**Project kick-off: compact AC servo motor for feeder modules**

Our customer builds feeder and labelling modules for a large packaging-machine manufacturer, which asks for a lower price every year. It needs a small permanent-magnet AC servo motor for horizontal axes. Nothing hangs on the shaft, so it need not hold when unpowered. Plan for 20,000 motors a year at a works cost of no more than €190, with room to fall by 3 % a year.

**Performance**
- 0.85 Nm at standstill; 0.6 Nm at 6,000 rpm (377 W); 2.65 Nm peak from the inverter's 6 A. Top speed 10,000 rpm.
- 170 N across the middle of the shaft end and 60 N along it, for 20,000 hours at 6,000 rpm.
- Absolute position: 20 bits a turn over 4,096 turns, kept without power.

**Fixed interfaces**
- Flange 55 mm square, four holes for M5 cap screws on a 63 mm circle, heads on the motor side; spigot 40 j6, 2.5 mm high.
- Plain shaft end 9 k6 × 20 mm.
- 400 V inverter with a 600 V DC link; M23 six-contact power cable.
- Eight-core signal cable with a sealed RJ45 plug: 100 Mbit data, 24 V on contacts 4 and 5, 0 V on 7 and 8. The inverter also reads the winding's temperature through it.

**Room and mass**
- At most 210 mm behind the flange face, without plugs.
- At most 85 mm from the shaft axis, plugs fitted.
- Motors stand side by side at 75 mm pitch, with both cables leaving rearward.
- At most 2.1 kg.

**Environment**
- IP64: dust and splashes.
- Still air at 40 °C, no fan. The winding may rise 105 K above it.

Processes and suppliers are open. Please show which choices serve the cost aim.

The designer's answer:

**What sizes the motor**

Standstill sets the heat, 6,000 rpm adds iron loss, and 10,000 rpm loads the magnets. The bearings, 94 mm apart, see 170 × 117 / 94 = 212 N in front and 42 N behind.

**Torque inside a 55 mm square**

1. **The stack is the frame.** A stack inside an aluminium tube is the usual alternative. A 3 mm wall would leave at most 2.4 mm of yoke at the flats; with teeth at 1.8 T and 5 mm wide, it would carry 1.8 × 2.5 / 2.4 = 1.9 T and saturate. Bare iron leaves at least 4.7 mm at the flats and 4.0 mm at the tightest screw hole, about 1.1 T at most. Four long M3 screws clamp the stack between two cast shields. At about 2 kN each, friction holds 4 × 2,000 × 0.15 × 0.0255 = 31 Nm against 2.65.

2. **Six poles, nine wound teeth.** Ten poles would need less yoke, but the field would run at 500 Hz instead of 300, with 2.8 times the eddy loss. The iron is 49.5 mm long. At 0.85 Nm the rotor surface carries 12 kPa, which suits natural cooling.

3. **0.5 mm M400-50A sheet.** Plain carbon steel has a third of its resistivity, so three times its eddy loss. Sheet of 0.35 mm would lose less, but needs 141 pieces instead of 99 and costs more. I estimate 25 W of iron loss and a 91 K winding rise at rated load, so the cheaper sheet stays.

4. **Seventy turns of 0.375 mm wire a tooth.** Three coils in series make 4.2 Ω a phase. At 1.85 A and 140 °C they lose 3 × 1.85² × 4.2 × 1.47 = 63 W. Glass-filled PPS insulators keep wire 3 mm from the iron at both ends. Slot liners of 0.2 mm and wedges of 0.25 mm are a laminate rated for 155 °C, PET film between aramid faces; bare PET is cheaper, but usually rated for only 130 °C. Potting fixes the winding; a Pt1000 lies on its rear head.

**A rotor for 10,000 rpm**

5. **Twelve magnets in two rows, 10° apart.** Nine slots and six poles cog every 20°, so half that offset cancels the main ripple. Each 5.4 g magnet pulls outward with about 75 N at top speed. A 0.2 mm aramid band carries this at about 15 MPa and leaves a 0.3 mm air gap.

6. **Bronze rings stop the magnets.** Steel rings would short their field at the ends. Putty in the rings' holes balances the rotor in two planes.

7. **The rear bearing is fixed, the front one slides.** The encoder sits behind the rear bearing, so it sees little axial movement. A 40 N wave spring loads the front 6001. The rear 6000 takes up to 100 N along the shaft, between shoulders and retaining rings.

**Screws round the mounting corners**

8. **Corner channels run along the body.** The M5 heads must turn behind the flange, so the front neck's flats are only 36 mm wide. The tie screws stand beside the channels in a pinwheel. Three of the four mirrored places serve the dowels and encoder-housing screws.

9. **Aluminium A380 castings.** The four body castings weigh about 0.4 kg. In zinc they would add 0.6 kg and take the motor to 2.4 kg.

**Two cables on one face**

10. **A bought angled M23 receptacle.** A straight one would stand its plug beyond the 85 mm limit. It sits 13 mm to one side of the axis and the signal box 13 mm to the other. On one centre line, the box would block the rearward power plug.

11. **The interface board has its own box.** Behind the encoder, board, jack and plug shroud would bring the length to 174.5 + 1.6 + 16 + 18 = 210 mm, leaving no margin. Beside it, the motor ends at 188 mm. Two dog-point screws pin the box's stem in line with the body.

12. **The phases mate blind.** A plug pegged inside the rear shield enters a header on the ring board as the shield closes. It has 0.8 mm of room endwise, so the shield seats on the stack.

**An encoder that tolerates run-out**

13. **Bought optical unit, one central screw.** Its turn counter must be geared, so that it needs no battery. A 0.3 mm spring plate stops its body turning and yields to shaft run-out.

**Keeping splashes out**

14. **Four O-rings, a lid gasket and a lip seal.** The 1.5 mm cords sit in 1.2 mm of room, a 20 % squeeze. Epoxy seals the sheets' edges. A plugged port in the front shield allows a leak test.

**Making**

- Shields, encoder housing, cover, neck flange and box: die-cast, with draft on the walls and stock only on working faces; machined and painted.
- Laminations: progressive die. End rings: blanked, drilled, then faced and bored on the welded stack, so both shields centre from one set-up.
- Liners: cut and creased by steel-rule die, then folded cold. Wedges, gasket and labels: steel-rule dies.
- End insulators and magnet spacer: injection moulded.
- Shaft: turned 42CrMo4, seal track hardened, ground between centres. Rotor core: turned.
- Balance rings: sintered. Encoder plate: stamped stainless strip.
- Bought: encoder, bearings, seals, magnets, wire, receptacle, plugs, jack and screws. Both circuit boards are made to our layout.

**Leads**

Three phase leads and earth run down the elbow through a slit grommet. Earth ends on a bare face of the rear shield. Encoder and sensor leads go up the box's stem and unplug under the rear cover.

**Assembly and service**

1. Weld, face and bore the stack; insulate, wind, solder, pot and seal it.
2. Press up the rotor, bond and band the magnets, balance it.
3. Fit bearing, receptacle, phase plug and rotor to the rear shield.
4. Set the stator on the front shield, lower the rear shield and rotor between centres, tighten the ties, and press in the shaft seal.
5. Add encoder housing, neck flange, box, encoder and cover.
6. Leak-test, plug the port and label.

The encoder comes out after the cover, without opening the motor.

**Check against the memo**

- **Torque:** to be tested. Estimates with hot magnets are 0.86 Nm at standstill, 0.62 at 6,000 rpm and 2.67 peak. The margins are thin; should one fail, the stack must grow.
- **10,000 rpm:** to be tested by spinning.
- **Shaft load and life:** 20,000 hours of bearing fatigue life met: front (5,100 / 212)³ million turns, or about 39,000 hours; rear, with 100 N along the shaft, (4,600 / 200)³, or about 34,000. At its 9 mm step the shaft bends at 170 × 10 / 71.6 = 24 MPa; even tripled by the sharp corner, that is far under the 350 MPa or so that 42CrMo4 endures. Grease life is to be tested.
- **Position:** 20 bits and 4,096 turns met by the encoder's rating. That it keeps them without power isn't in that rating; the maker must confirm the geared counter. The board's protocol, 100 Mbit link and 24 V supply are to be tested with the inverter.
- **Mounting, shaft and cable interfaces:** met in their sizes (flange 55 mm, holes 5.8 mm on 63 mm, spigot 40 × 2.5 mm, shaft end 9 k6 × 20 mm, M23 and RJ45); the M5 screws must be tilted past the stack, and the spigot's j6 is to be measured on first parts.
- **Length:** met, 188 of 210 mm.
- **Height:** met; a 28 mm power plug reaches 32.5 + 28.8 + 14 = 75.3 of 85 mm.
- **Pitch:** met only with the elbow turned in until its plug meets the box, 7° off straight rearward. A 28 mm plug that ends 90 mm from the elbow's axis then makes the width 29.5 + 13 + 90 × sin 7° + 13.9 = 67.4 mm. Turned 17° off, as drawn, or sideways, it exceeds the pitch, so it must be set when mounted.
- **Mass:** met, 1.8 to 1.9 of 2.1 kg.
- **Heat:** to be tested on a mounting plate like the customer's; the estimate at standstill is 100 K of the 105 allowed. The liners and wedges keep a winding on a 600 V link from iron that people can touch, and the winding reaches 140 °C at standstill. Bare PET film would be 10 K short of that; the dearer aramid laminate, rated for 155 °C, has 15 K in hand. It must pass the high-voltage and ageing tests before the motor is released for production. The ring board's FR4, usually rated for 130 °C, must give way to a hotter grade.
- **Winding temperature:** the Pt1000 senses it; its reading over the signal cable is to be tested with the inverter.
- **IP64:** to be tested.
- **Cost:** not costed; quotes for 20,000 a year must show the €190 and the 3 % yearly fall before release. The 0.5 mm sheet, die castings and frameless stack serve it; the laminate gives back what PET liners would save.

The box cannot swivel, so its cable leaves only rearward.

design.py (build123d, millimetres) builds the pieces and their assembly, and ends with product, the parts list, where each made piece names the folder of its shop programs. Its other words: bodies: what moves as one, the first standing still; joins: how the copies of a body hold; joints: a tree, each at 0 in the pose drawn; holds_by: the pair that keeps a setting, or hand, or load; stops: copies that meet at the end of a range; cables: drawn only; order: each copy with the way it comes from, and how far; show: about six seconds of the product at work; stands: false if it is held, hung or bolted down; mounted: what a wall, door or bench holds; in_place: wound, tied or threaded where it sits; carries: the load of its use; yearly: how many are made in a year; spec: the ratings, loads, sizes and flows of such a product; drives: what moves each axis; tolerances: datums, sizes and fits that matter, by piece. Part 1 of 3:

FILE: design.py
"""Compact six-pole AC servo motor, shaft height 28, with absolute encoder and interface box."""
import functools
import math

from build123d import *

# Motor pieces lie with Z rearward along the shaft and Y toward the connectors.
# Box and connector pieces lie with Z out of their seat and X toward their mouth.

# Stations behind the flange face
FLANGE_T = 10
STACK_Z = 26.5
REAR_Z = 80
HOUSING_Z = 112
COVER_Z = 142.5
END_Z = 174.5
AXIS_HEIGHT = 35.2

# Section of the body
FRAME = 55
STACK_COAT = 0.25  # epoxy that seals the sheets' edges
LEDGE = 19.2  # half the width of a flat
STACK_LEDGE, NECK_LEDGE = 19, 18  # the heads of ISO 4762 M5 mounting screws pass the stack tilted, and turn beside the neck
CHANNEL_R = 4
EDGE_R = 1.5
SEAM = 0.6  # bevel at each joint

# Die castings
DRAFT = 1
CORE_DRAFT, POCKET_DRAFT = 2, 3
STOCK, GATE_STOCK = 0.4, 0.8  # machining stock; more on a face that carries the gate
LEAD_IN = 0.4

# Drive end: IEC 60072 servo flange, spigot 40 j6, holes for M5 on 63, shaft 9 k6 x 20 with DIN 332 M3 centre
FLANGE_R, FLANGE_BEVEL, FLANGE_ROUND = 3, 0.5, 0.8
SPIGOT_D, SPIGOT_H = 40, 2.5
RECESS_D = 30
MOUNT_PCD, MOUNT_D = 63, 5.8
OUTPUT_D, OUTPUT_FIT, OUTPUT_L, OUTPUT_BEVEL = 9, 0.005, 20, 0.7
CENTRE_D, CENTRE_DEPTH = 4, 9
PORT_X, PORT_Z, PORT_SINK, PORT_DEPTH = 13, 8.3, 6.2, 7.5  # leak-test port

# Threads: pitch and clearance hole
PITCH = {2: 0.4, 2.5: 0.45, 3: 0.5, 5: 0.8}
CLEAR = {2: 2.2, 2.5: 2.9, 3: 3.4}
DRILL_POINT, JIG_POINT = 140, 118

# Joints between the sections
SCREW_OUT, SCREW_ASIDE = 24, 15
TIE_AT = [(SCREW_OUT, -SCREW_ASIDE), (SCREW_ASIDE, SCREW_OUT), (-SCREW_OUT, SCREW_ASIDE), (-SCREW_ASIDE, -SCREW_OUT)]
HOUSING_SCREW_AT = [(SCREW_ASIDE, -SCREW_OUT), (-SCREW_ASIDE, SCREW_OUT)]
COVER_SCREW_AT = [(i * SCREW_OUT, k * SCREW_ASIDE) for i, k in ((1, 1), (-1, 1), (-1, -1), (1, -1))]
TIE_HEAD_Z, HOUSING_HEAD_Z = 104.5, 127
NOTCH_R = 3
TIE_L, TIE_TAP, M3_TAP = 90, 13, 6.5
DOWEL_AT, DOWEL_D, DOWEL_L, DOWEL_DEPTH = (SCREW_OUT, SCREW_ASIDE), 2, 10, 5
DOWEL_SLIP = 2.2
REGISTER_D, REGISTER_H, REGISTER_PLAY, REGISTER_LEAD = 51, 1.8, 0.02, 0.3  # shields in the stack
CHAMBER_D = 48  # room for the winding heads
SEAT_D, SEAT_L, SEAT_PLAY = 47.5, 5, 0.06  # sealed spigots in the encoder housing
CORD, GLAND_DEPTH, GLAND_W, GLAND_FROM = 1.5, 1.2, 2, 1.5  # O-ring grooves
BODY_ORING, NECK_ORING, POWER_ORING = 45, 13.5, 17

# Bearings and shaft seal
SEAL_D, SEAL_W, SEAL_Z = 26, 5, 0.5
LIP_D, SEAL_GRIP = 22, 0.2
TRACK_D, TRACK_L = 11.9, 7.5  # hardened track of the seal; the bearing passes over it freely
FRONT_BEARING, FRONT_BEARING_Z = (12, 28, 8), 9  # 6001
REAR_BEARING, REAR_BEARING_Z = (10, 26, 8), 103  # 6000
BEARING_GRIP, BEARING_PLAY = 0.005, 0.02  # k5 on the shaft, H7 in the shields
SPRING_ROOM, SPRING_D, SPRING_BORE, SPRING_T = 1.5, 27.6, 22.6, 0.35
FRONT_HUB_Z, FRONT_WEB = 18.5, 4
REAR_HUB_Z, REAR_POCKET, HUB_FACE_D = 101, 9, 45.8
POCKET_W = 6
FRONT_POCKETS = 19.8, [(rib + 12.5, rib + 77.5) for rib in range(0, 360, 90)]  # radius and angles
REAR_POCKETS = 19, [(16, 41), (79, 164), (214, 257), (283, 344)]  # the wide ribs take screws and pegs
RIB_PIN = (-17.8, -5, 4.2, -11)  # x, y, diameter and depth of the core that thins the widest rib, open to the coupling's room
BORE_GROOVE, SHAFT_GROOVE = (27.2, 1.3), (9.6, 1.1)  # DIN 472 and DIN 471

# Stator
SHEET, END_T = 0.5, 2
END_BEVEL = 0.3
END_HOLES = TIE_AT + [(x, -y) for x, y in TIE_AT]  # one end lamination serves both ends
SLOTS, BORE = 9, 30.5
TOOTH_W, SLOT_MOUTH = 5, 1.6  # the mouth passes the winding needle; its width and depth set the inductance
SLOT_TOP, SLOT_FLOOR, SLOT_R = 17.1, 22.1, 0.6
LINER_T, LINER_PLAY = 0.2, 0.03
WEDGE_T, WEDGE_W = 0.25, 5.4
INSULATOR_T, INSULATOR_H, INSULATOR_D, INSULATOR_WALL = 3, 8.8, 47.2, 1  # 3 of creepage from wire to iron
CAP_POCKET = (19.4, 5.4, 2.6, 1.8)  # radius, length, width and depth of the hollow in each tooth's cap
COIL_ROWS, COIL_HEAD = [(17.6, 2.8), (20.8, 3.95), (21.8, 1.2)], 3.1  # radius and build of 70 turns of 0.375 wire
LEAD_R, LEAD_ANGLE, LEAD_D = 21, 10, 0.4
RING_D, RING_BORE, BOARD_T = 45.8, 31.6, 1.6
LEAD_HOLE, PHASE_HOLE, SENSOR_HOLE = 0.6, 1.2, 2.2
POTTING_D, POTTING_BORE, POTTING_OVER = 46.4, 30.7, 2
HEADER_R, HEADER_ANGLE, HEADER_PITCH, HEADER_PIN = 19.2, 190, 4.2, 1
HEADER, HEADER_FOOT, HEADER_FLOOR = (6, 13, 7), 1, 2.2  # width, length and height
PLUG_BODY, PLUG_NOSE, PLUG_KEY_R = (5, 12), (4, 11), 2.8
PLUG_FLOAT, PLUG_PLAY = 0.8, 0.2  # endwise and a side: the rear shield seats on the stack, never on the header
PLUG_PEG_AT, PLUG_PEG_D, PLUG_PEG_H = (2.2, -2.2), 2.5, 3
PLUG_PEG_GRIP, PLUG_PEG_SLIT = 0.06, 0.5
SENSOR, SENSOR_R, SENSOR_ANGLE, SENSOR_LEAD_D = (3.2, 5, 2.4), 20.2, 80, 1.8  # in its two sleeves

# Rotor
POLES, SKEW = 6, 10
CORE_D, CORE_BORE, CORE_GRIP = 23.5, 14, 0.03  # s5 lands in the core's H7 and the balance rings' H6
LAND_L, RELIEF_D = 11, 13.7  # the core grips on 7 at each end
MAGNET_D, MAGNET_L, MAGNET_EDGE, MAGNET_SPAN, BOND = 29.5, 25, 1.1, 54, 0.05
MAGNET_PLAY = 0.2  # between each row and its balance ring
SPACER_D, SPACER_T, FINGER = 27.5, 1, (1.6, 1.15, 6)  # height, width and length of a finger
BALANCE_D, BALANCE_T, BALANCE_BEVEL = 28, 4, 0.3
PUTTY_R, PUTTY_D, PUTTY_HOLES = 10.5, 3, 12
BAND_T = 0.2
COLLAR_D, TAIL_D = 16, 12.5
STUB_D, STUB_Z, STUB_END = 6, 114, 126

# Encoder
ENCODER_D, ENCODER_L, ENCODER_HUB = 35, 37, 10
ENCODER_SCREW_Z = 145
COUPLING_T, COUPLING_SIDE, COUPLING_BORE, COUPLING_PAD = 0.3, 25, 14, 0.8
LEAF_W, LEAF_SLOT, TAB_W = 0.8, (19, 1.2), 5.2
COUPLING_OUTER_AT, COUPLING_INNER_AT = [(20, 0), (-20, 0)], [(0, 14.2), (0, -14.2)]
COUPLING_ROOM_D, COUPLING_TAP = 35, 6.5
ENCODER_PLUG_AT, COUPLER_R, COUPLER_Z = (0, -9), 21.9, 130.5

# Encoder cover
COVER_FLANGE = 2.5
COVER_WING = (18, 26.3)  # half sizes
COVER_RIDGE = (24.6, 9, 11.5)  # height, half width at its crest and at its foot
COVER_ROOM, COVER_END, COVER_MOUTH = (39, 42.5), 2.5, 45  # the flared mouth gathers the harness

# Power connector
PAD_Y = 32.5
POWER_X, POWER_Z, POWER_SWIVEL = -13, 94.5, -17
PAD_UNDER = 26.8  # the corner channel runs on under the pad
WINDOW_X, WINDOW = -11, (13, 11.6)
PAD_POCKET = (9.5, 12.3, 14, 18, 5.5)  # x, z, width, length, depth
PAD_CORES, PAD_PIN = [(-8.4, 26.9), (5, 27.6)], (-14, 24.4, 3.6, 5)
POWER_FLANGE, POWER_FLANGE_T, POWER_HOLES, POWER_TAP = 28, 3, 22.6, 5.8  # M23 square flange
ELBOW_D, ELBOW_FROM, ELBOW_AXIS = 26, 14.5, 28.8
HEEL_W, HEEL_BACK, HEEL_TOP, HEEL_ROUND, BARREL_BACK, KNEE_D = 14, -14, 41, 1, -4.5, 21
ELBOW_L, ELBOW_BORE, KEY_W, KEY_H = 42, 17, 2, 1.2
INSERT_D, INSERT_FROM, INSERT_L = 19, 12, 18
CRIMP_D, CRIMP_L, CRIMP_ROOM, CUP = 3, 5, (3.2, 10), (3.8, 3)  # chambers behind and cups in front: 9 of creepage at least
PIN_CIRCLE, PIN_D, PIN_TIP, EARTH_AHEAD = 5, 2, 26.5, 2
# M23 size 1 servo pinout, clockwise seen into the mouth: 1 U, 2 V, earth, 4 and 5 brake, 6 W
PIN_ANGLES, EARTH_PIN_ANGLE = (300, 240, 0, 120, 60), 180  # U, V, W and two for a brake
POWER_BORE, WIRE_D, LANE_R, LANE_ANGLE = 15, 1.4, 2.2, 30  # the leads in their grommet
EARTH_R, EARTH_ANGLE, EARTH_TAP, EARTH_LUG_T, WASHER_T = 19, 60, 8, 0.8, 0.5
DUCT_R, DUCT_D = 18.9, 5.5  # in line with the sensor's lead, and wide enough for its coupler

# Interface box
PEDESTAL_Y, PEDESTAL_FROM = 30.5, -2
PEDESTAL_PINS = [(16.4, 22.4, 5.2, 5), (*DOWEL_AT, 2, 4.5)], [(18.3, 22.5, 6.6, -7.5)]  # x, y, diameter and depth from each end
BOX_X, BOX_Z = 13, 126
NECK_FLANGE, NECK_FLANGE_T, NECK_HOLES, NECK_TAP = 27, 2, 22, 4.7
NECK_D, NECK_H = 26, 6
PILOT_D, PILOT_H, PILOT_PLAY, PILOT_ROOM = 21, 1.5, 0.03, 1.7  # centres the neck flange on the seat of the O-ring
STEM_D, STEM_L, STEM_BORE = 18, 12.5, 10
TIP_D, TIP_PLAY = 16, 0.14  # the O-ring on the thinner tip passes the set screws' holes untouched
LOCK_Z, LOCK_ANGLES, LOCK_L = 3.6, (-30, -90), 5
DOG_D, DOG_L, DOG_HOLE, DOG_DEPTH = 2, 1.5, 2.1, 1.4  # two dog points pin the stem
GROMMET_LANES = [(1.3, 2.2), (-2, 1.2)]  # place and diameter of the encoder's and the sensor's lead
BOX_FRONT, BOX_REAR, BOX_W, BOX_H = -9.7, 48, 30, 30.5
BOX_DRAFT = 1.5
BOX_WALL, BAY_X, BAY_R = 2.7, -5.5, 8.5
NOSE_HALF, NOSE_BLEND, NOSE_R = 9.2, 3.8, 16
NOSE_ROWS = [(-1.5, -22.6), (14.5, -21.1), (30.5, -17)]  # height and tip
LEDGE_END, LEDGE_H = 56, 6.5
RIM_FROM, RIM_TO, RIM_STEP, STEP_PLAY = -17, 48.8, 1.3, 0.2  # the seam steps up at both ends
LID_W, LID_T, LID_RECESS, LID_RELIEF = 28.8, 3, 1.4, (50, 0.4)
DECK_T, DECK_PLAY, RIB_W, RIB_TOP, RIB_END = 5.5, 0.3, 3, 9.5, 42  # the lid bears the gasket between its screws
GASKET_T, GASKET_GAP, GASKET_W = 1.5, 1.2, 3.1
LID_SCREW_AT = [(52.8, 11.7), (52.8, -11.7), (-19.5, 0)]
NOSE_TAP = 5
PEG_AT, PEG_D, PEG_H = [(52.8, 5), (52.8, -5)], 2.5, 1.5
COLLAR_END, COLLAR_W, COLLAR_FROM, COLLAR_TO = 62, 23, 6.1, 30.3
WEB_HALF = 8.5  # joins ledge and collar
RIM_T, RIM_H = 2, 1.2
LUG_X, LUG_L, LUG_Z, LUG_H, LUG_OUT, LUG_ROUND = 53.2, 12, 16, 6.8, 16.5, 0.5
SOCKET_Z, SOCKET_ROOM, SOCKET_WINDOW = 16.5, (18, 19), (13, 12)  # sealed RJ45 plug, IEC 60603-7
POST_AT, POST_D, POST_H, POST_TAP = [(x, y) for x in (-3.4, 25.8) for y in (8.8, -8.8)], 4.8, 9.5, 4.2
BOARD_FROM, BOARD_TO, BOARD_W = -6.2, 44.1, 23
JACK, JACK_X = (16, 15.8, 13.2), 44.1  # depth, width, height; its mouth stands 0.55 off the drafted wall
JACK_WAYS, JACK_PITCH = 8, 1.02  # 8P8C, IEC 60603-7
ENCODER_SOCKET_AT, SENSOR_SOCKET_AT = (18.5, 3.3), (18.5, -5)  # mouths under the board

# Labels
LABEL_T, LABEL_R = 0.2, 1
MOTOR_LABEL, MOTOR_LABEL_Z = (28.5, 21), 41.5
BOX_LABEL, BOX_LABEL_AT = (36, 26), (13.7, 14.3)

# Worked out
REAR_L, HOUSING_L, COVER_L = HOUSING_Z - REAR_Z, COVER_Z - HOUSING_Z, END_Z - COVER_Z
IRON_Z = STACK_Z + END_T
IRON_L = REAR_Z - STACK_Z - 2 * END_T
SHEETS = round(IRON_L / SHEET)
LINER_L = IRON_L + 2 * INSULATOR_T
WEDGE_R = SLOT_TOP + LINER_PLAY + LINER_T
CORE_L = 2 * (MAGNET_L + MAGNET_PLAY) + SPACER_T
CORE_Z = IRON_Z + (IRON_L - CORE_L) / 2
MAGNET_Z = CORE_Z + MAGNET_PLAY
RING_Z = IRON_Z + IRON_L + INSULATOR_H
CLIP_Z = REAR_BEARING_Z + REAR_BEARING[2]
GROOVE_Z = CLIP_Z - 0.1  # a circlip bears on the far flank of its groove
COUPLING_Z = HOUSING_Z + SEAT_L
ENCODER_Z = COUPLING_Z + COUPLING_T + COUPLING_PAD
HALF_SLOT = 180 / SLOTS
LAND_TOP = LID_T + GASKET_GAP + RIM_STEP
TIP_Z = -NECK_H - PILOT_H
TIP_GLAND = -NECK_H - PILOT_ROOM - GLAND_FROM


def polar(radius, angle):
    return radius * math.cos(math.radians(angle)), radius * math.sin(math.radians(angle))


def square_pattern(side):
    return [(i * side / 2, k * side / 2) for i, k in ((1, 1), (-1, 1), (-1, -1), (1, -1))]


def slope(height, angle):
    return height * math.tan(math.radians(angle))


def drill_point(d, angle=DRILL_POINT):
    return slope(d / 2, 90 - angle / 2)


def core_depth(size, depth):
    """Depth of the core hole's full diameter under a blind thread."""
    return depth + 1.6 * PITCH[size]


def slot_half_width(x):
    return slope(x, HALF_SLOT) - TOOTH_W / 2 / math.cos(math.radians(HALF_SLOT))


def beside_header(aside):
    """A place on the phase header's long axis."""
    (x, y), (u, v) = polar(HEADER_R, HEADER_ANGLE), polar(aside, HEADER_ANGLE + 90)
    return x + u, y + v


def seat_plane(x, y, z):
    """A plane on the connector side, with its X rearward."""
    return Plane((x, y, z), x_dir=(0, 0, 1), z_dir=(0, 1, 0))


# Sketches

def half_section(points):
    """An outline of (radius, z) to revolve about Z."""
    with BuildSketch(Plane.XZ) as sketch:
        Polygon(*points, align=None)
    return sketch.sketch


def outline(corners, plane=Plane.XY):
    """A polygon of (x, y, corner radius), anticlockwise."""
    with BuildSketch(plane) as sketch:
        Polygon(*[corner[:2] for corner in corners], align=None)
        for x, y, radius in corners:
            if radius:
                fillet(sketch.vertices().sort_by_distance((x, y, 0))[0], radius)
    return sketch.sketch


def body_corners(ledge=LEDGE, inset=0.0):
    """The square with its four corner channels, three corners a quadrant."""
    half, ledge, edge = FRAME / 2 - inset, ledge - inset, EDGE_R - inset
    corners, quadrant = [], [(half, ledge, edge), (ledge, ledge, CHANNEL_R + inset), (ledge, half, edge)]
    for _ in range(4):
        corners += quadrant
        quadrant = [(-y, x, radius) for x, y, radius in quadrant]
    return corners


def flange_corners():
    return [(x, y, FLANGE_R) for x, y in square_pattern(FRAME)]


def iron_corners():
    return body_corners(STACK_LEDGE, STACK_COAT)


def slot_corners():
    """One stator slot along X, with its mouth running into the bore."""
    side = [(SLOT_FLOOR, slot_half_width(SLOT_FLOOR), SLOT_R), (SLOT_TOP, slot_half_width(SLOT_TOP), SLOT_R),
            (SLOT_TOP, SLOT_MOUTH / 2, 0.3), (BORE / 2 - 1, SLOT_MOUTH / 2, 0.3)]
    return [(x, -y, radius) for x, y, radius in reversed(side)] + side


def head_notches(screws, z, depth):
    """Mouths of the notches that open screw heads into the corner channels."""
    radius, size = NOTCH_R + slope(depth, DRAFT), 14
    with BuildSketch(Plane.XY.offset(z)) as sketch:
        for x, y in screws:
            width, height = (size, size - 3) if abs(x) > abs(y) else (size - 3, size)
            with Locations((x + math.copysign(width / 2 - radius, x), y + math.copysign(height / 2 - radius, y))):
                RectangleRounded(width, height, radius)
    return sketch.sketch


def hub_pockets(z, radius, arcs):
    """Curved pockets round a bearing hub; ribs stay between them."""
    with BuildSketch(Plane.XY.offset(z)) as sketch:
        for start, end in arcs:
            with BuildLine(mode=Mode.PRIVATE):
                path = CenterArc((0, 0), radius, start, end - start)
            SlotArc(path, POCKET_W)
    return sketch.sketch


def sealed_spigot(z, way):
    """What the lathe takes off round a spigot with an O-ring groove that stands on the face at z."""
    radius, floor = (SEAT_D - SEAT_PLAY) / 2, SEAT_D / 2 - GLAND_DEPTH
    points = [(FRAME, 0), (radius, 0), (radius, GLAND_FROM), (floor, GLAND_FROM), (floor, GLAND_FROM + GLAND_W),
              (radius, GLAND_FROM + GLAND_W), (radius, SEAT_L - LEAD_IN), (radius - LEAD_IN, SEAT_L),
              (0, SEAT_L), (0, SEAT_L + 1), (FRAME, SEAT_L + 1)]
    return half_section([(r, z + way * h) for r, h in points])


def register(z, way):
    """What the lathe takes off round the spigot that centres a shield in the stack."""
    radius = (REGISTER_D - REGISTER_PLAY) / 2
    points = [(FRAME, 0), (radius, 0), (radius, REGISTER_H - REGISTER_LEAD), (radius - REGISTER_LEAD, REGISTER_H),
              (0, REGISTER_H), (0, REGISTER_H + 1), (FRAME, REGISTER_H + 1)]
    return half_section([(r, z + way * h) for r, h in points])


def drafted(corners, height, angle, z=0.0):
    """An outline raised from z, with its sides leaning in."""
    with BuildPart() as prism:
        extrude(outline(corners, Plane.XY.offset(z)), height)
        draft(prism.faces().filter_by(Plane.XY, reverse=True), Plane.XY.offset(z), angle)
    return prism.part


def body_blank(corners, length):
    """A length of the body with a bevel and facing stock at both ends."""
    with BuildPart() as blank:
        add(drafted(corners, length, DRAFT))
        ends = blank.edges().group_by(Axis.Z)
        chamfer(ends[0] + ends[-1], SEAM)
        faces = blank.faces().sort_by(Axis.Z)
        extrude(faces[0], STOCK)
        extrude(faces[-1], STOCK)
    return blank.part


def cored(mouths, depth, angle):
    """The steel that cores pockets: drafted, and rounded at its tip."""
    with BuildPart() as steel:
        extrude(mouths, depth, taper=angle)
        way = mouths.faces()[0].normal_at() * depth
        fillet(steel.edges().group_by(Axis((0, 0, 0), way), tol_digits=2)[-1], 0.8)
    return steel.part


def core_pin(z, x, y, diameter, depth):
    with BuildPart() as pin:
        with BuildSketch(Plane.XY.offset(z)):
            with Locations((x, y)):
                Circle(diameter / 2)
        extrude(amount=depth, taper=POCKET_DRAFT)
        fillet(pin.edges().filter_by(GeomType.CIRCLE).sort_by(SortBy.RADIUS)[0], 0.6)
    return pin.part


def blind_hole(d, depth, angle=DRILL_POINT):
    """A drilled hole from z = 0 downward."""
    with BuildPart() as hole:
        revolve(half_section([(0, 0), (d / 2, 0), (d / 2, -depth), (0, -depth - drill_point(d, angle))]), Axis.Z)
    return hole.part


def tapped_hole(size, depth):
    """A blind thread with its core hole, from z = 0 downward."""
    with BuildPart() as hole:
        add(blind_hole(size - PITCH[size], core_depth(size, depth)))
        Cylinder(size / 2, depth, align=(Align.CENTER, Align.CENTER, Align.MAX))
    return hole.part


# Castings of the motor: each as it leaves the die, then as machined

@functools.cache
def cast_front_shield():
    with BuildPart() as casting:
        add(drafted(flange_corners(), FLANGE_T, DRAFT))
        fillet(casting.edges().group_by(Axis.Z)[-1], FLANGE_ROUND)
        add(drafted(body_corners(NECK_LEDGE), STACK_Z, DRAFT))
        chamfer(casting.edges().group_by(Axis.Z)[-1], SEAM)
        faces = casting.faces().sort_by(Axis.Z)
        extrude(faces[0], GATE_STOCK)
        extrude(faces[-1], STOCK)
        with BuildSketch():
            Circle(SPIGOT_D / 2 + STOCK)
        extrude(amount=-SPIGOT_H - STOCK)
        with BuildSketch(Plane.XY.offset(STACK_Z)):
            Circle(REGISTER_D / 2 + STOCK)
        extrude(amount=REGISTER_H + STOCK)
        # Winding chamber and cored bores
        mouth, lip = STACK_Z + REGISTER_H + STOCK, FRONT_BEARING_Z - SPRING_ROOM
        chamber, bearing, seal = CHAMBER_D / 2, FRONT_BEARING[1] / 2 - STOCK, SEAL_D / 2 - STOCK
        revolve(outline([(0, -3, 0), (RECESS_D / 2 - STOCK, -3, 0), (RECESS_D / 2 - 0.6, -STOCK, 0), (seal, -STOCK, 0),
                         (seal - 0.3, SEAL_Z + SEAL_W - STOCK, 0.5), (LIP_D / 2 - STOCK, SEAL_Z + SEAL_W - STOCK, 0),
                         (LIP_D / 2 - 0.25, lip + STOCK, 0), (bearing - 0.4, lip + STOCK, 0.5), (bearing, FRONT_HUB_Z, 0),
                         (chamber - 0.3, FRONT_HUB_Z, 0.8), (chamber, mouth, 0), (0, mouth, 0)], Plane.XZ), Axis.Z, mode=Mode.SUBTRACT)
        add(cored(hub_pockets(FRONT_HUB_Z, *FRONT_POCKETS), FRONT_WEB - FRONT_HUB_Z, CORE_DRAFT), mode=Mode.SUBTRACT)
        with BuildSketch(Plane.XY.offset(-GATE_STOCK)):
            with PolarLocations(MOUNT_PCD / 2, 4, 45):
                Circle(MOUNT_D / 2 - 0.2)
        extrude(amount=FLANGE_T + GATE_STOCK, taper=CORE_DRAFT, mode=Mode.SUBTRACT)
    return casting.part


def make_front_shield():
    with BuildPart() as shield:
        add(cast_front_shield())
        spigot, seal, lip, seat = SPIGOT_D / 2, SEAL_D / 2, LIP_D / 2, (FRONT_BEARING[1] + BEARING_PLAY) / 2
        revolve(half_section([(FRAME, 0), (spigot, 0), (spigot, LEAD_IN - SPIGOT_H), (spigot - LEAD_IN, -SPIGOT_H),
                              (RECESS_D / 2 + LEAD_IN, -SPIGOT_H), (RECESS_D / 2, LEAD_IN - SPIGOT_H), (RECESS_D / 2, 0),
                              (seal + LEAD_IN, 0), (seal, LEAD_IN), (seal, SEAL_Z + SEAL_W), (lip, SEAL_Z + SEAL_W),
                              (lip, FRONT_BEARING_Z - SPRING_ROOM), (seat, FRONT_BEARING_Z - SPRING_ROOM),
                              (seat, FRONT_HUB_Z - LEAD_IN), (seat + LEAD_IN, FRONT_HUB_Z), (0, FRONT_HUB_Z),
                              (0, -SPIGOT_H - 1), (FRAME, -SPIGOT_H - 1)]), Axis.Z, mode=Mode.SUBTRACT)
        chamfer(shield.faces().filter_by(Plane.XY).group_by(Axis.Z)[1].sort_by(SortBy.AREA)[-1].outer_wire().edges(), FLANGE_BEVEL)
        revolve(register(STACK_Z, 1), Axis.Z, mode=Mode.SUBTRACT)
        with BuildSketch():
            with PolarLocations(MOUNT_PCD / 2, 4, 45):
                Circle(MOUNT_D / 2)
        extrude(amount=FLANGE_T, mode=Mode.SUBTRACT)
        with Locations(*[(x, y, STACK_Z) for x, y in TIE_AT]):
            add(tapped_hole(3, TIE_TAP), mode=Mode.SUBTRACT)
        with Locations((*DOWEL_AT, STACK_Z)):
            add(blind_hole(DOWEL_D, DOWEL_DEPTH + 1), mode=Mode.SUBTRACT)
        with Locations(Plane((PORT_X, -FRAME / 2, PORT_Z), z_dir=(0, -1, 0))):
            add(tapped_hole(5, PORT_DEPTH), mode=Mode.SUBTRACT)
            CounterSinkHole(2, PORT_SINK / 2, 2, 90)
    return shield.part


def wiring_chamber():
    """Room for the winding head, the ring board and the leads."""
    mouth, hub, radius = -REGISTER_H - STOCK, REAR_HUB_Z - REAR_Z - STOCK, CHAMBER_D / 2
    with BuildPart() as room:
        revolve(outline([(0, mouth, 0), (radius, mouth, 0), (radius - 0.8, hub, 0.8), (0, hub, 0)], Plane.XZ), Axis.Z)
    return room.part


@functools.cache
def cast_rear_shield():
    half, top, corners = FRAME / 2, PAD_Y + 2 * STOCK, body_corners()
    pad = [(LEDGE, top, EDGE_R), (-half, top, EDGE_R), (-half, PAD_UNDER, EDGE_R), (-LEDGE, PAD_UNDER, 2.5)]
    hub, end = REAR_HUB_Z - REAR_Z - STOCK, REAR_L + SEAT_L + STOCK
    with BuildPart() as casting:
        add(body_blank(corners[:2] + pad + corners[4:], REAR_L))
        depth = HOUSING_Z + STOCK - TIE_HEAD_Z
        extrude(head_notches(TIE_AT, REAR_L + STOCK, depth), -depth, taper=DRAFT, mode=Mode.SUBTRACT)
        with BuildSketch():
            Circle(REGISTER_D / 2 + STOCK)
        extrude(amount=-REGISTER_H - STOCK)
        with BuildSketch(Plane.XY.offset(REAR_L)):
            Circle(SEAT_D / 2 + STOCK + 0.1)
        extrude(amount=SEAT_L + STOCK, taper=CORE_DRAFT)
        add(wiring_chamber(), mode=Mode.SUBTRACT)
        # Cored bores
        shoulder, room, bearing = REAR_BEARING_Z - REAR_Z + STOCK, STUB_Z - REAR_Z + STOCK, REAR_BEARING[1] / 2 - STOCK
        revolve(outline([(0, hub, 0), (LIP_D / 2 - 0.25, hub, 0),
                         (LIP_D / 2 - STOCK, shoulder, 0), (bearing - 0.4, shoulder, 0.5), (bearing, room, 0),
                         (COUPLING_ROOM_D / 2 - 0.6, room, 0.5), (COUPLING_ROOM_D / 2 - STOCK, end, 0), (0, end, 0)], Plane.XZ),
                Axis.Z, mode=Mode.SUBTRACT)
        add(cored(hub_pockets(hub, *REAR_POCKETS), REAR_POCKET + STOCK, POCKET_DRAFT), mode=Mode.SUBTRACT)
        # Window for the leads and pockets that thin the pad
        with BuildSketch(seat_plane(WINDOW_X, top, POWER_Z - REAR_Z)):
            with Locations((-0.7, 0)):
                SlotOverall(*WINDOW)
        extrude(amount=-19, taper=CORE_DRAFT, mode=Mode.SUBTRACT)
        with Locations(seat_plane(POWER_X, top, POWER_Z - REAR_Z)):
            add(core_pin(0, -POWER_HOLES / 2, POWER_HOLES / 2, 2.2, -M3_TAP), mode=Mode.SUBTRACT)
        x, z, width, length, depth = PAD_POCKET
        with BuildSketch(seat_plane(x, top, z), mode=Mode.PRIVATE) as mouth:
            RectangleRounded(length, width, 2.5)
        add(cored(mouth.sketch, -depth, POCKET_DRAFT), mode=Mode.SUBTRACT)
        with BuildSketch(Plane.XY.offset(REAR_L + STOCK), mode=Mode.PRIVATE) as mouths:
            with Locations(*PAD_CORES):
                SlotOverall(7, 4.5)
        add(cored(mouths.sketch, -REAR_POCKET, POCKET_DRAFT), mode=Mode.SUBTRACT)
        add([core_pin(-STOCK, *PAD_PIN), core_pin(end, *RIB_PIN)], mode=Mode.SUBTRACT)
    return casting.part


def make_rear_shield():
    hub, shoulder, clip, room = (z - REAR_Z for z in (REAR_HUB_Z, REAR_BEARING_Z, GROOVE_Z, STUB_Z))
    seat, groove, end = (REAR_BEARING[1] + BEARING_PLAY) / 2, BORE_GROOVE[0] / 2, REAR_L + SEAT_L
    pad = seat_plane(POWER_X, PAD_Y, POWER_Z - REAR_Z)
    with BuildPart() as shield:
        add(cast_rear_shield())
        revolve(register(0, -1), Axis.Z, mode=Mode.SUBTRACT)
        revolve(sealed_spigot(REAR_L, 1), Axis.Z, mode=Mode.SUBTRACT)
        with BuildSketch(Plane.XY.offset(hub)):  # bare seat of the earth lug and the phase plug
            Circle(HUB_FACE_D / 2)
        extrude(amount=-2, mode=Mode.SUBTRACT)
        revolve(half_section([(0, hub), (LIP_D / 2, hub), (LIP_D / 2, shoulder), (seat, shoulder), (seat, clip), (groove, clip),
                              (groove, clip + BORE_GROOVE[1]), (seat, clip + BORE_GROOVE[1]), (seat, room - LEAD_IN),
                              (seat + LEAD_IN, room), (COUPLING_ROOM_D / 2, room), (COUPLING_ROOM_D / 2, end), (0, end)]),
                Axis.Z, mode=Mode.SUBTRACT)
        split(bisect_by=pad, keep=Keep.BOTTOM)
        with BuildSketch():
            with Locations(*TIE_AT):
                Circle(CLEAR[3] / 2)
        extrude(amount=TIE_HEAD_Z - REAR_Z, mode=Mode.SUBTRACT)
        with Locations(*[(x, y, REAR_L) for x, y in HOUSING_SCREW_AT]):
            add(tapped_hole(3, M3_TAP), mode=Mode.SUBTRACT)
        with Locations(*[(x, y, end) for x, y in COUPLING_OUTER_AT]):
            add(tapped_hole(2.5, COUPLING_TAP), mode=Mode.SUBTRACT)
        with Locations((*polar(DUCT_R, SENSOR_ANGLE), end)):
            Hole(DUCT_D / 2, end - hub)
        with Locations(Pos(*DOWEL_AT, REAR_L), Pos(*DOWEL_AT, 0) * Rot(180, 0, 0)):
            add(blind_hole(DOWEL_D, DOWEL_DEPTH + 1), mode=Mode.SUBTRACT)
        with Locations(Pos(*polar(EARTH_R, EARTH_ANGLE), hub) * Rot(180, 0, 0)):
            add(tapped_hole(3, EARTH_TAP), mode=Mode.SUBTRACT)
        with Locations(*[Pos(*beside_header(aside), hub) * Rot(180, 0, 0) for aside in PLUG_PEG_AT]):
            add(blind_hole(PLUG_PEG_D, PLUG_PEG_H + 0.5), mode=Mode.SUBTRACT)
        with Locations(pad):
            with Locations(*square_pattern(POWER_HOLES)):
                add(tapped_hole(3, POWER_TAP), mode=Mode.SUBTRACT)
    return shield.part


def housing_room():
    """The bore as it is cored from both ends."""
    bore = SEAT_D / 2 - 0.3
    with BuildPart() as room:
        revolve(half_section([(0, -STOCK), (bore, -STOCK), (bore - 0.5, HOUSING_L / 2), (bore, HOUSING_L + STOCK), (0, HOUSING_L + STOCK)]), Axis.Z)
    return room.part


@functools.cache
def cast_encoder_housing():
    half, top = FRAME / 2, PEDESTAL_Y + 2 * STOCK
    pedestal = [(half, top, EDGE_R), (PEDESTAL_FROM, top, EDGE_R), (PEDESTAL_FROM, half, 1)]
    with BuildPart() as casting:
        add(body_blank(pedestal + body_corners()[3:], HOUSING_L))
        depth = COVER_Z + STOCK - HOUSING_HEAD_Z
        extrude(head_notches(HOUSING_SCREW_AT, HOUSING_L + STOCK, depth), -depth, taper=DRAFT, mode=Mode.SUBTRACT)
        add(housing_room(), mode=Mode.SUBTRACT)
        with BuildSketch(seat_plane(BOX_X, top, BOX_Z - HOUSING_Z)):
            Circle(TIP_D / 2 - STOCK)
        extrude(amount=-23, taper=CORE_DRAFT, mode=Mode.SUBTRACT)
        with BuildSketch(seat_plane(BOX_X, top, BOX_Z - HOUSING_Z)):
            Circle(PILOT_D / 2 - STOCK)
        extrude(amount=-PILOT_ROOM - STOCK, taper=POCKET_DRAFT, mode=Mode.SUBTRACT)
        with Locations(seat_plane(BOX_X, top, BOX_Z - HOUSING_Z)):
            add(core_pin(0, -NECK_HOLES / 2, NECK_HOLES / 2, 1.9, -NECK_TAP), mode=Mode.SUBTRACT)
        for z, pins in zip((-STOCK, HOUSING_L + STOCK), PEDESTAL_PINS):
            add([core_pin(z, *pin) for pin in pins], mode=Mode.SUBTRACT)
    return casting.part


def make_encoder_housing():
    seat, tip = SEAT_D / 2, TIP_D / 2
    pedestal = seat_plane(BOX_X, PEDESTAL_Y, BOX_Z - HOUSING_Z)
    with BuildPart() as housing:
        add(cast_encoder_housing())
        revolve(half_section([(FRAME, 0), (seat + LEAD_IN, 0), (seat, 1), (seat, HOUSING_L - 1), (seat + LEAD_IN, HOUSING_L), (FRAME, HOUSING_L),
                              (FRAME, HOUSING_L + 1), (0, HOUSING_L + 1), (0, -1), (FRAME, -1)]), Axis.Z, mode=Mode.SUBTRACT)
        split(bisect_by=pedestal, keep=Keep.BOTTOM)
        with BuildSketch():
            with Locations(*HOUSING_SCREW_AT):
                Circle(CLEAR[3] / 2)
        extrude(amount=HOUSING_HEAD_Z - HOUSING_Z, mode=Mode.SUBTRACT)
        with Locations(*[(x, y, HOUSING_L) for x, y in COVER_SCREW_AT]):
            add(tapped_hole(3, M3_TAP), mode=Mode.SUBTRACT)
        with Locations(Pos(*DOWEL_AT, 0) * Rot(180, 0, 0)):
            add(blind_hole(DOWEL_SLIP, DOWEL_DEPTH + 1), mode=Mode.SUBTRACT)
        with Locations(pedestal):
            Hole(PILOT_D / 2, PILOT_ROOM)
            with Locations((0, 0, -PILOT_ROOM)):
                CounterSinkHole(tip, tip + LEAD_IN, STEM_L - NECK_H - PILOT_ROOM + 1, 60)
            with Locations(*square_pattern(NECK_HOLES)):
                add(tapped_hole(2.5, NECK_TAP), mode=Mode.SUBTRACT)
    return housing.part


def cover_room():
    with BuildPart() as room:
        with BuildSketch(Plane.XY.offset(-SEAT_L - STOCK)):
            SlotOverall(COVER_ROOM[1], COVER_ROOM[0], rotation=90)
        extrude(amount=SEAT_L + STOCK + COVER_L - COVER_END, taper=1.6)
        fillet(room.edges().group_by(Axis.Z)[-1], 1.5)
        with BuildSketch(Plane.XY.offset(-SEAT_L - STOCK)):
            Circle(COVER_MOUTH / 2)
        extrude(amount=SEAT_L, taper=45)
    return room.part


@functools.cache
def cast_encoder_cover():
    (wing_x, wing_y), (ridge, crest, foot) = COVER_WING, COVER_RIDGE
    side = [(wing_x, -wing_y, 2), (wing_x, -foot, 3), (ridge, -crest, 2), (ridge, crest, 2), (wing_x, foot, 3), (wing_x, wing_y, 2)]
    with BuildPart() as casting:
        add(drafted(body_corners(), COVER_FLANGE, CORE_DRAFT))
        chamfer(casting.edges().group_by(Axis.Z)[-1], SEAM)
        extrude(casting.faces().sort_by(Axis.Z)[0], GATE_STOCK)
        add(drafted(side + [(-x, -y, radius) for x, y, radius in side], COVER_L - COVER_FLANGE, DRAFT, COVER_FLANGE))
        fillet(casting.edges().group_by(Axis.Z)[-1], 1)
        fillet(casting.faces().filter_by(Plane.XY).sort_by(Axis.Z)[1].inner_wires()[0].edges(), 0.5)
        with BuildSketch():
            Circle(SEAT_D / 2 + STOCK + 0.1)
        extrude(amount=-SEAT_L - STOCK, taper=CORE_DRAFT)
        add(cover_room(), mode=Mode.SUBTRACT)
    return casting.part


def make_encoder_cover():
    with BuildPart() as cover:
        add(cast_encoder_cover())
        revolve(sealed_spigot(0, -1), Axis.Z, mode=Mode.SUBTRACT)
        with Locations(*[(x, y, COVER_FLANGE) for x, y in COVER_SCREW_AT]):
            Hole(CLEAR[3] / 2, COVER_FLANGE)
    return cover.part


# Stator

def make_lamination():
    with BuildPart() as sheet:
        with BuildSketch():
            add(outline(iron_corners()))
            Circle(BORE / 2, mode=Mode.SUBTRACT)
            with PolarLocations(0, SLOTS, HALF_SLOT):
                add(outline(slot_corners()), mode=Mode.SUBTRACT)
            with Locations(*TIE_AT):
                Circle(CLEAR[3] / 2, mode=Mode.SUBTRACT)
            with Locations(DOWEL_AT):
                Circle(DOWEL_SLIP / 2, mode=Mode.SUBTRACT)
        extrude(amount=SHEET)
    return sheet.part


def bevelled(corners, length, bevel):
    with BuildPart() as prism:
        extrude(outline(corners), length)
        ends = prism.edges().group_by(Axis.Z)
        chamfer(ends[0] + ends[-1], bevel)
    return prism.part


def make_end_lamination():
    """Faced, bored and bevelled on the welded stack, which a mandrel holds by its bore."""
    with BuildPart() as sheet:
        with BuildSketch():
            add(outline(iron_corners()))
            Circle(REGISTER_D / 2, mode=Mode.SUBTRACT)
            with Locations(*END_HOLES):
                Circle(CLEAR[3] / 2, mode=Mode.SUBTRACT)
        extrude(amount=END_T)
        chamfer(sheet.faces().sort_by(Axis.Z)[-1].outer_wire().edges(), END_BEVEL)
    return sheet.part


def make_stack_seal():
    with BuildPart() as coat:
        add(bevelled(body_corners(STACK_LEDGE), REAR_Z - STACK_Z, END_BEVEL))
        add(bevelled(iron_corners(), REAR_Z - STACK_Z, END_BEVEL), mode=Mode.SUBTRACT)
    return coat.part


def liner_corners():
    """Outside of a slot liner: (x, half width) at the slot's floor and under the tooth tips."""
    inset = LINER_PLAY / math.cos(math.radians(HALF_SLOT))
    return [(x, slot_half_width(x) - inset) for x in (SLOT_FLOOR - LINER_PLAY, SLOT_TOP + LINER_PLAY)]


def make_slot_liner():
    (floor, wide), (top, narrow) = liner_corners()
    with BuildPart() as liner:
        with BuildSketch():
            add(outline([(top, -narrow, SLOT_R), (floor, -wide, SLOT_R), (floor, wide, SLOT_R), (top, narrow, SLOT_R)]))
            offset(amount=-LINER_T, mode=Mode.SUBTRACT)
            with Locations((top, 0)):
                Rectangle(1, SLOT_MOUTH, mode=Mode.SUBTRACT)
        extrude(amount=LINER_L)
    return liner.part


def make_slot_wedge():
    """Laps both lips of the liner and closes the slot's mouth."""
    with BuildPart() as wedge:
        with BuildSketch():
            RectangleRounded(LINER_L, WEDGE_W, 1)
        extrude(amount=WEDGE_T)
    return wedge.part


def cap_pockets():
    radius, length, width, depth = CAP_POCKET
    with BuildPart() as pockets:
        with BuildSketch():
            with PolarLocations(radius, SLOTS):
                RectangleRounded(length, width, 0.6)
        extrude(amount=depth, taper=CORE_DRAFT)
    return pockets.part


def make_end_insulator():
    outer, inner, lean = INSULATOR_D / 2, BORE / 2 + 0.3, slope(INSULATOR_H, 0.6)
    with BuildPart() as insulator:
        with BuildSketch():
            Circle(outer)
            Circle(inner, mode=Mode.SUBTRACT)
            with PolarLocations(0, SLOTS, HALF_SLOT):
                add(outline(slot_corners()), mode=Mode.SUBTRACT)
        extrude(amount=INSULATOR_T)
        add(cap_pockets(), mode=Mode.SUBTRACT)
        # Outer wall and a cheek on each tooth: they hold the coil heads and carry the ring board
        revolve(half_section([(outer - INSULATOR_WALL, INSULATOR_T), (outer, INSULATOR_T), (outer - lean, INSULATOR_H),
                              (outer - INSULATOR_WALL + lean, INSULATOR_H)]), Axis.Z)
        with BuildSketch(Plane.XY.offset(INSULATOR_T)):
            with PolarLocations(inner + 0.7, SLOTS):
                RectangleRounded(1.1, TOOTH_W - 0.2, 0.3)
        extrude(amount=INSULATOR_H - INSULATOR_T, taper=DRAFT)
    return insulator.part


def make_coil():
    width = TOOTH_W + 2 * (LINER_T + 2 * LINER_PLAY)
    with BuildPart() as coil:
        for radius, build in COIL_ROWS:
            with BuildSketch(Plane.YZ.offset(radius)):
                RectangleRounded(width + 2 * build, LINER_L + 2 * COIL_HEAD, COIL_HEAD)
        loft(ruled=True)
        with BuildSketch(Plane.YZ):
            Rectangle(width, LINER_L)
        extrude(amount=SLOT_FLOOR, mode=Mode.SUBTRACT)
        with BuildSketch(Plane.XY.offset(LINER_L / 2)):
            with Locations(polar(LEAD_R, LEAD_ANGLE), polar(LEAD_R, -LEAD_ANGLE)):
                Circle(LEAD_D / 2)
        extrude(amount=INSULATOR_H - INSULATOR_T + BOARD_T + 0.8)
    return coil.part


def make_ring_board():
    with BuildPart() as board:
        with BuildSketch():
            Circle(RING_D / 2)
            Circle(RING_BORE / 2, mode=Mode.SUBTRACT)
            with PolarLocations(LEAD_R, 2 * SLOTS, LEAD_ANGLE):
                Circle(LEAD_HOLE / 2, mode=Mode.SUBTRACT)
            with Locations(*[beside_header(k * HEADER_PITCH) for k in (-1, 0, 1)]):
                Circle(PHASE_HOLE / 2, mode=Mode.SUBTRACT)
            with Locations(polar(SENSOR_R, SENSOR_ANGLE)):
                Circle(SENSOR_HOLE / 2, mode=Mode.SUBTRACT)
        extrude(amount=BOARD_T)
    return board.part


def make_temperature_sensor():
    with BuildPart() as sensor:
        with BuildSketch():
            RectangleRounded(*SENSOR[:2], 0.6)
        extrude(amount=SENSOR[2])
    return sensor.part


def keyed_nose(z, play=0.0):
    """Section of the phase plug's nose; one large corner keys it."""
    x, y = (side / 2 + play for side in PLUG_NOSE)
    return outline([(x, y, PLUG_KEY_R), (-x, y, 0.8), (-x, -y, 0.8), (x, -y, 0.8)], Plane.XY.offset(z))


def make_phase_header():
    """It stands on the ring board at z = 0, on feet that let the resin in."""
    width, length, height = HEADER
    with BuildPart() as header:
        with BuildSketch(Plane.XY.offset(HEADER_FOOT)):
            RectangleRounded(width, length, 1.5)
        extrude(amount=height - HEADER_FOOT)
        extrude(keyed_nose(HEADER_FLOOR, PLUG_PLAY), height, mode=Mode.SUBTRACT)
        chamfer(header.faces().sort_by(Axis.Z)[-1].inner_wires()[0].edges(), 0.6)
        with BuildSketch():
            with GridLocations(0, HEADER_PITCH, 1, 2):
                Circle(0.6)
        extrude(amount=HEADER_FOOT)
        with BuildSketch(Plane.XY.offset(-BOARD_T - 0.8)):
            with GridLocations(0, HEADER_PITCH, 1, 3):
                Circle(HEADER_PIN / 2)
        extrude(amount=BOARD_T + height - 0.5)
    return header.part


def make_phase_plug():
    """Drawn about the header's origin. It is pegged to the rear shield, and mates as that goes on."""
    tip, shoulder, back = HEADER_FLOOR + PLUG_FLOAT, HEADER[2] + PLUG_FLOAT, REAR_HUB_Z - RING_Z - BOARD_T
    with BuildPart() as plug:
        extrude(keyed_nose(tip), shoulder - tip)
        chamfer(plug.edges().group_by(Axis.Z)[0], LEAD_IN)
        with BuildSketch(Plane.XY.offset(tip)):
            with GridLocations(0, HEADER_PITCH, 1, 3):
                Circle(HEADER_PIN / 2)
        extrude(amount=HEADER[2] - tip, mode=Mode.SUBTRACT)
        with BuildSketch(Plane.XY.offset(shoulder)):
            RectangleRounded(*PLUG_BODY, 1)
        extrude(amount=back - shoulder)
        with BuildSketch(Plane.XY.offset(back)):
            with Locations(*[(0, aside) for aside in PLUG_PEG_AT]):
                Circle((PLUG_PEG_D + PLUG_PEG_GRIP) / 2)
        extrude(amount=PLUG_PEG_H)
        chamfer(plug.edges().group_by(Axis.Z)[-1], LEAD_IN)
        with BuildSketch(Plane.XY.offset(back)):  # the split pegs spring into their holes
            Rectangle(PLUG_PEG_SLIT, PLUG_BODY[1])
        extrude(amount=PLUG_PEG_H, mode=Mode.SUBTRACT)
    return plug.part

def make_potting():
    """Resin round both winding heads and the ring board, between the coils and in the slots' mouths. z = 0 is the middle of the stack."""
    head, front, board = LINER_L / 2, IRON_L / 2 + INSULATOR_H, RING_Z - IRON_Z - IRON_L / 2
    lane, mouth = SLOT_FLOOR - 2 * LINER_T - WEDGE_R - WEDGE_T, WEDGE_R - BORE / 2
    with BuildPart() as resin:
        with BuildSketch():
            with PolarLocations(WEDGE_R + WEDGE_T + lane / 2, SLOTS, HALF_SLOT):
                Rectangle(lane, WEDGE_W)
            with PolarLocations(WEDGE_R - mouth / 2, SLOTS, HALF_SLOT):
                Rectangle(mouth, SLOT_MOUTH)
            Circle(POTTING_BORE / 2, mode=Mode.SUBTRACT)
        extrude(amount=head, both=True)
        for low, high, outside in ((-front, -head, INSULATOR_D - INSULATOR_WALL), (head, board, INSULATOR_D - INSULATOR_WALL),
                                   (board, board + BOARD_T + POTTING_OVER, POTTING_D)):
            with BuildSketch(Plane.XY.offset(low)):
                Circle(outside / 2)
                Circle(POTTING_BORE / 2, mode=Mode.SUBTRACT)
            extrude(amount=high - low)
        with PolarLocations(0, SLOTS):
            add(make_coil(), mode=Mode.SUBTRACT)
        with Locations(Pos(0, 0, IRON_L / 2), Rot(180, 0, 0) * Pos(0, 0, IRON_L / 2)):
            add(make_end_insulator(), mode=Mode.SUBTRACT)
        with BuildSketch(Plane.XY.offset(board)):
            Circle(RING_D / 2)
            Circle(RING_BORE / 2, mode=Mode.SUBTRACT)
        extrude(amount=BOARD_T, mode=Mode.SUBTRACT)
        with Locations(Rot(0, 0, HEADER_ANGLE) * Pos(HEADER_R, 0, board + BOARD_T)):
            add(make_phase_header(), mode=Mode.SUBTRACT)
        with Locations(Rot(0, 0, SENSOR_ANGLE) * Pos(SENSOR_R, 0, head + COIL_HEAD)):
            add(make_temperature_sensor(), mode=Mode.SUBTRACT)
            Cylinder(SENSOR_LEAD_D / 2, INSULATOR_H, align=(Align.CENTER, Align.CENTER, Align.MIN), mode=Mode.SUBTRACT)
    return resin.part


# Rotor

def shaft_steps():
    """Diameter and rear end of each step, from the drive end."""
    land, front, rear = CORE_BORE + CORE_GRIP, CORE_Z - BALANCE_T, CORE_Z + CORE_L + BALANCE_T
    return [(OUTPUT_D + OUTPUT_FIT, 0), (TRACK_D, TRACK_L), (FRONT_BEARING[0] + BEARING_GRIP, FRONT_BEARING_Z + FRONT_BEARING[2]),
            (COLLAR_D, front), (land, front + LAND_L), (RELIEF_D, rear - LAND_L), (land, rear),
            (TAIL_D, REAR_BEARING_Z), (REAR_BEARING[0] + BEARING_GRIP, STUB_Z), (STUB_D - 0.01, STUB_END)]


def make_shaft():
    with BuildPart() as shaft:
        start = -OUTPUT_L
        for d, end in shaft_steps():
            with BuildSketch(Plane.XY.offset(start)):
                Circle(d / 2)
            extrude(amount=end - start)
            start = end
        rims = shaft.edges().filter_by(GeomType.CIRCLE).group_by(Axis.Z)
        chamfer([rims[k].sort_by(SortBy.RADIUS)[-1] for k in (1, 7, 9, 10)], LEAD_IN)
        chamfer([rims[k].sort_by(SortBy.RADIUS)[-1] for k in (5, 6)], 0.15)
        chamfer(shaft.edges().sort_by(Axis.Z)[0], OUTPUT_BEVEL)
        with BuildSketch(Plane.XY.offset(GROOVE_Z)):
            Circle(COLLAR_D / 2)
            Circle(SHAFT_GROOVE[0] / 2, mode=Mode.SUBTRACT)
        extrude(amount=SHAFT_GROOVE[1], mode=Mode.SUBTRACT)
        with Locations(Pos(0, 0, STUB_END), Pos(0, 0, -OUTPUT_L) * Rot(180, 0, 0)):
            add(tapped_hole(3, CENTRE_DEPTH), mode=Mode.SUBTRACT)
            Cone(0, CENTRE_D / 2, slope(CENTRE_D / 2, 60), align=(Align.CENTER, Align.CENTER, Align.MAX), mode=Mode.SUBTRACT)
    return shaft.part


def make_rotor_core():
    with BuildPart() as core:
        with BuildSketch():
            Circle(CORE_D / 2)
            Circle(CORE_BORE / 2, mode=Mode.SUBTRACT)
        extrude(amount=CORE_L)
        chamfer(core.edges().filter_by(GeomType.CIRCLE), LEAD_IN)
    return core.part


def make_magnet():
    inner, half = CORE_D / 2 + BOND, MAGNET_SPAN / 2
    with BuildPart() as magnet:
        with BuildSketch():
            with BuildLine():
                seat = ThreePointArc(polar(inner, half), (inner, 0), polar(inner, -half))
                crown = ThreePointArc(polar(inner + MAGNET_EDGE, -half), (MAGNET_D / 2, 0), polar(inner + MAGNET_EDGE, half))
                Line(seat @ 1, crown @ 0)
                Line(crown @ 1, seat @ 0)
            make_face()
        extrude(amount=MAGNET_L)
    return magnet.part


def make_magnet_spacer():
    """A ring between the two rows; its fingers set their pole pitch and their skew."""
    inner, (height, width, length) = CORE_D / 2 + BOND, FINGER
    with BuildPart() as spacer:
        with BuildSketch():
            Circle(SPACER_D / 2)
            Circle(inner, mode=Mode.SUBTRACT)
        extrude(amount=SPACER_T)
        for z, reach, skew in ((0, -length, 0), (SPACER_T, length, SKEW)):
            with BuildSketch(Plane.XY.offset(z)):
                with PolarLocations((inner + SPACER_D / 2) / 2, POLES, 180 / POLES + skew):
                    RectangleRounded(height, width, 0.3)
            extrude(amount=reach, taper=0.6)
    return spacer.part


def make_balance_ring():
    """Stops a row of magnets endwise. Putty in its holes balances the rotor in two planes to G2.5, 0.7 g mm at 10000 rpm."""
    with BuildPart() as ring:
        with BuildSketch():
            Circle(BALANCE_D / 2)
            Circle(CORE_BORE / 2, mode=Mode.SUBTRACT)
        extrude(amount=BALANCE_T)
        chamfer(ring.edges().filter_by(GeomType.CIRCLE).group_by(SortBy.RADIUS)[0], BALANCE_BEVEL)
        with PolarLocations(PUTTY_R, PUTTY_HOLES):
            Hole(PUTTY_D / 2)
    return ring.part


def make_rotor_band():
    with BuildPart() as band:
        with BuildSketch():
            Circle(MAGNET_D / 2 + BAND_T)
            Circle(MAGNET_D / 2, mode=Mode.SUBTRACT)
        extrude(amount=CORE_L)
    return band.part


# Encoder

def make_encoder_coupling():
    """A plate with a leaf along each side: it yields 360 N/mm to run-out, and is stiff against twist."""
    half = COUPLING_SIDE / 2
    with BuildPart() as coupling:
        with BuildSketch() as blank:
            RectangleRounded(COUPLING_SIDE, COUPLING_SIDE, 2.5)
            SlotCenterToCenter(2 * COUPLING_OUTER_AT[0][0], TAB_W)
            SlotCenterToCenter(2 * COUPLING_INNER_AT[0][1], TAB_W, rotation=90)
            fillet([v for v in blank.vertices() if abs(math.hypot(v.X, v.Y) - math.hypot(half, TAB_W / 2)) < 0.01], 0.6)
            Circle(COUPLING_BORE / 2, mode=Mode.SUBTRACT)
            with PolarLocations(half - LEAF_W - LEAF_SLOT[1] / 2, 4):
                SlotOverall(*LEAF_SLOT, rotation=90, mode=Mode.SUBTRACT)
            with Locations(*COUPLING_OUTER_AT, *COUPLING_INNER_AT):
                Circle(CLEAR[2.5] / 2, mode=Mode.SUBTRACT)
        extrude(amount=COUPLING_T)
    return coupling.part


def make_encoder_body():
    with BuildPart() as encoder:
        radius, hub = ENCODER_D / 2, ENCODER_HUB / 2 + 0.05
        revolve(half_section([(hub, 0), (radius, 0), (radius, 12), (radius - 0.5, 12), (radius - 0.5, ENCODER_L - 1),
                              (radius - 1.5, ENCODER_L), (hub, ENCODER_L)]), Axis.Z)
        with BuildSketch():
            with Locations(*COUPLING_INNER_AT):
                Circle(2.8)
        extrude(amount=-COUPLING_PAD)
        with Locations(*[Pos(x, y, -COUPLING_PAD) * Rot(180, 0, 0) for x, y in COUPLING_INNER_AT]):
            add(tapped_hole(2.5, COUPLING_TAP), mode=Mode.SUBTRACT)
        with Locations((*ENCODER_PLUG_AT, ENCODER_L)):  # socket of the harness
            Box(2.1, 7.1, 6, mode=Mode.SUBTRACT)
    return encoder.part


def make_encoder_hub():
    hub, seat, head = ENCODER_HUB / 2, STUB_END - ENCODER_Z, ENCODER_SCREW_Z - ENCODER_Z
    with BuildPart() as shaft:
        revolve(half_section([(STUB_D / 2 + LEAD_IN, -2), (hub, -2), (hub, head + 5), (3, head + 5), (3, head), (CLEAR[3] / 2, head),
                              (CLEAR[3] / 2, seat), (STUB_D / 2 + 0.01, seat), (STUB_D / 2 + 0.01, LEAD_IN - 2)]), Axis.Z)
    return shaft.part


# Interface box

@functools.cache
def cast_neck_flange():
    with BuildPart() as casting:
        corners = [(x, y, (NECK_FLANGE - NECK_HOLES) / 2) for x, y in square_pattern(NECK_FLANGE)]
        add(drafted(corners, NECK_FLANGE_T + GATE_STOCK, CORE_DRAFT, -GATE_STOCK))
        neck, stem, end = NECK_D / 2, STEM_D / 2, -PILOT_H - STOCK
        revolve(half_section([(0, NECK_FLANGE_T), (neck, NECK_FLANGE_T), (neck - 0.15, NECK_H - LEAD_IN), (neck - 0.5, NECK_H), (0, NECK_H)]), Axis.Z)
        with BuildSketch(Plane.XY.offset(-GATE_STOCK)):
            Circle(PILOT_D / 2 + STOCK)
        extrude(amount=GATE_STOCK + end, taper=POCKET_DRAFT)
        revolve(half_section([(0, end), (stem - 0.75, end), (stem - 0.3, NECK_H - 0.7), (stem + LEAD_IN, NECK_H), (0, NECK_H)]),
                Axis.Z, mode=Mode.SUBTRACT)
    return casting.part


def make_neck_flange():
    pilot = (PILOT_D - PILOT_PLAY) / 2
    with BuildPart() as flange:
        add(cast_neck_flange())
        revolve(half_section([(NECK_FLANGE, 0), (pilot, 0), (pilot, REGISTER_LEAD - PILOT_H), (pilot - REGISTER_LEAD, -PILOT_H), (0, -PILOT_H),
                              (0, -PILOT_H - 1), (NECK_FLANGE, -PILOT_H - 1)]), Axis.Z, mode=Mode.SUBTRACT)
        Hole(STEM_D / 2)
        with Locations(*square_pattern(NECK_HOLES)):
            Hole(CLEAR[2.5] / 2)
        with BuildSketch(*[Plane((0, 0, LOCK_Z), z_dir=(*polar(1, angle), 0)) for angle in LOCK_ANGLES]):
            Circle(1.5)
        extrude(amount=NECK_D / 2, mode=Mode.SUBTRACT)
    return flange.part


def lid_recesses():
    """Room for the heads of the lid's screws, open to its edge, and the shallow step across its tail."""
    with BuildPart() as recesses:
        with BuildSketch():
            with Locations(*[(x + 2, y + math.copysign(2, y)) for x, y in LID_SCREW_AT[:2]]):
                RectangleRounded(9.4, 9.4, 2)
            with Locations((LID_SCREW_AT[2][0] - 2, 0)):
                SlotOverall(9.4, 5.4)
        extrude(amount=LID_RECESS, taper=5)
        x, depth = LID_RELIEF
        with BuildSketch():
            with Locations((LEDGE_END, 0)):
                Rectangle(2 * (LEDGE_END - x + depth), BOX_W + 2)
        extrude(amount=depth, taper=45)
    return recesses.part


def gasket_plan(inset, z=0.0):
    with BuildSketch(Plane.XY.offset(z)) as plan:
        with Locations(((BOX_FRONT + BOX_REAR) / 2, 0)):
            RectangleRounded(BOX_REAR - BOX_FRONT - 2 * inset, LID_W - 2 * inset, 1.5)
        with Locations((BAY_X, 0)):
            Circle(BAY_R + GASKET_W - 0.3 - inset)
    return plan.sketch


def nose_corners(wall, half):
    """One side of the nose in plan: from the front wall through the blend, and on along the cheek past the tip."""
    return [(wall, half, 0.8), (wall, NOSE_HALF, NOSE_BLEND), (NOSE_ROWS[0][1] - 1, NOSE_HALF, 0)]


def lid_plan():
    side, crown = [(LEDGE_END, LID_W / 2, 2), *nose_corners(BOX_FRONT, LID_W / 2)], NOSE_ROWS[0][1] + NOSE_R
    with BuildSketch() as plan:
        with Locations((crown, 0)):
            Circle(NOSE_R)
            Rectangle(LEDGE_END - crown, BOX_W, align=(Align.MIN, Align.CENTER))
        add(outline(side + [(x, -y, radius) for x, y, radius in reversed(side)]), mode=Mode.INTERSECT)
    return plan.sketch
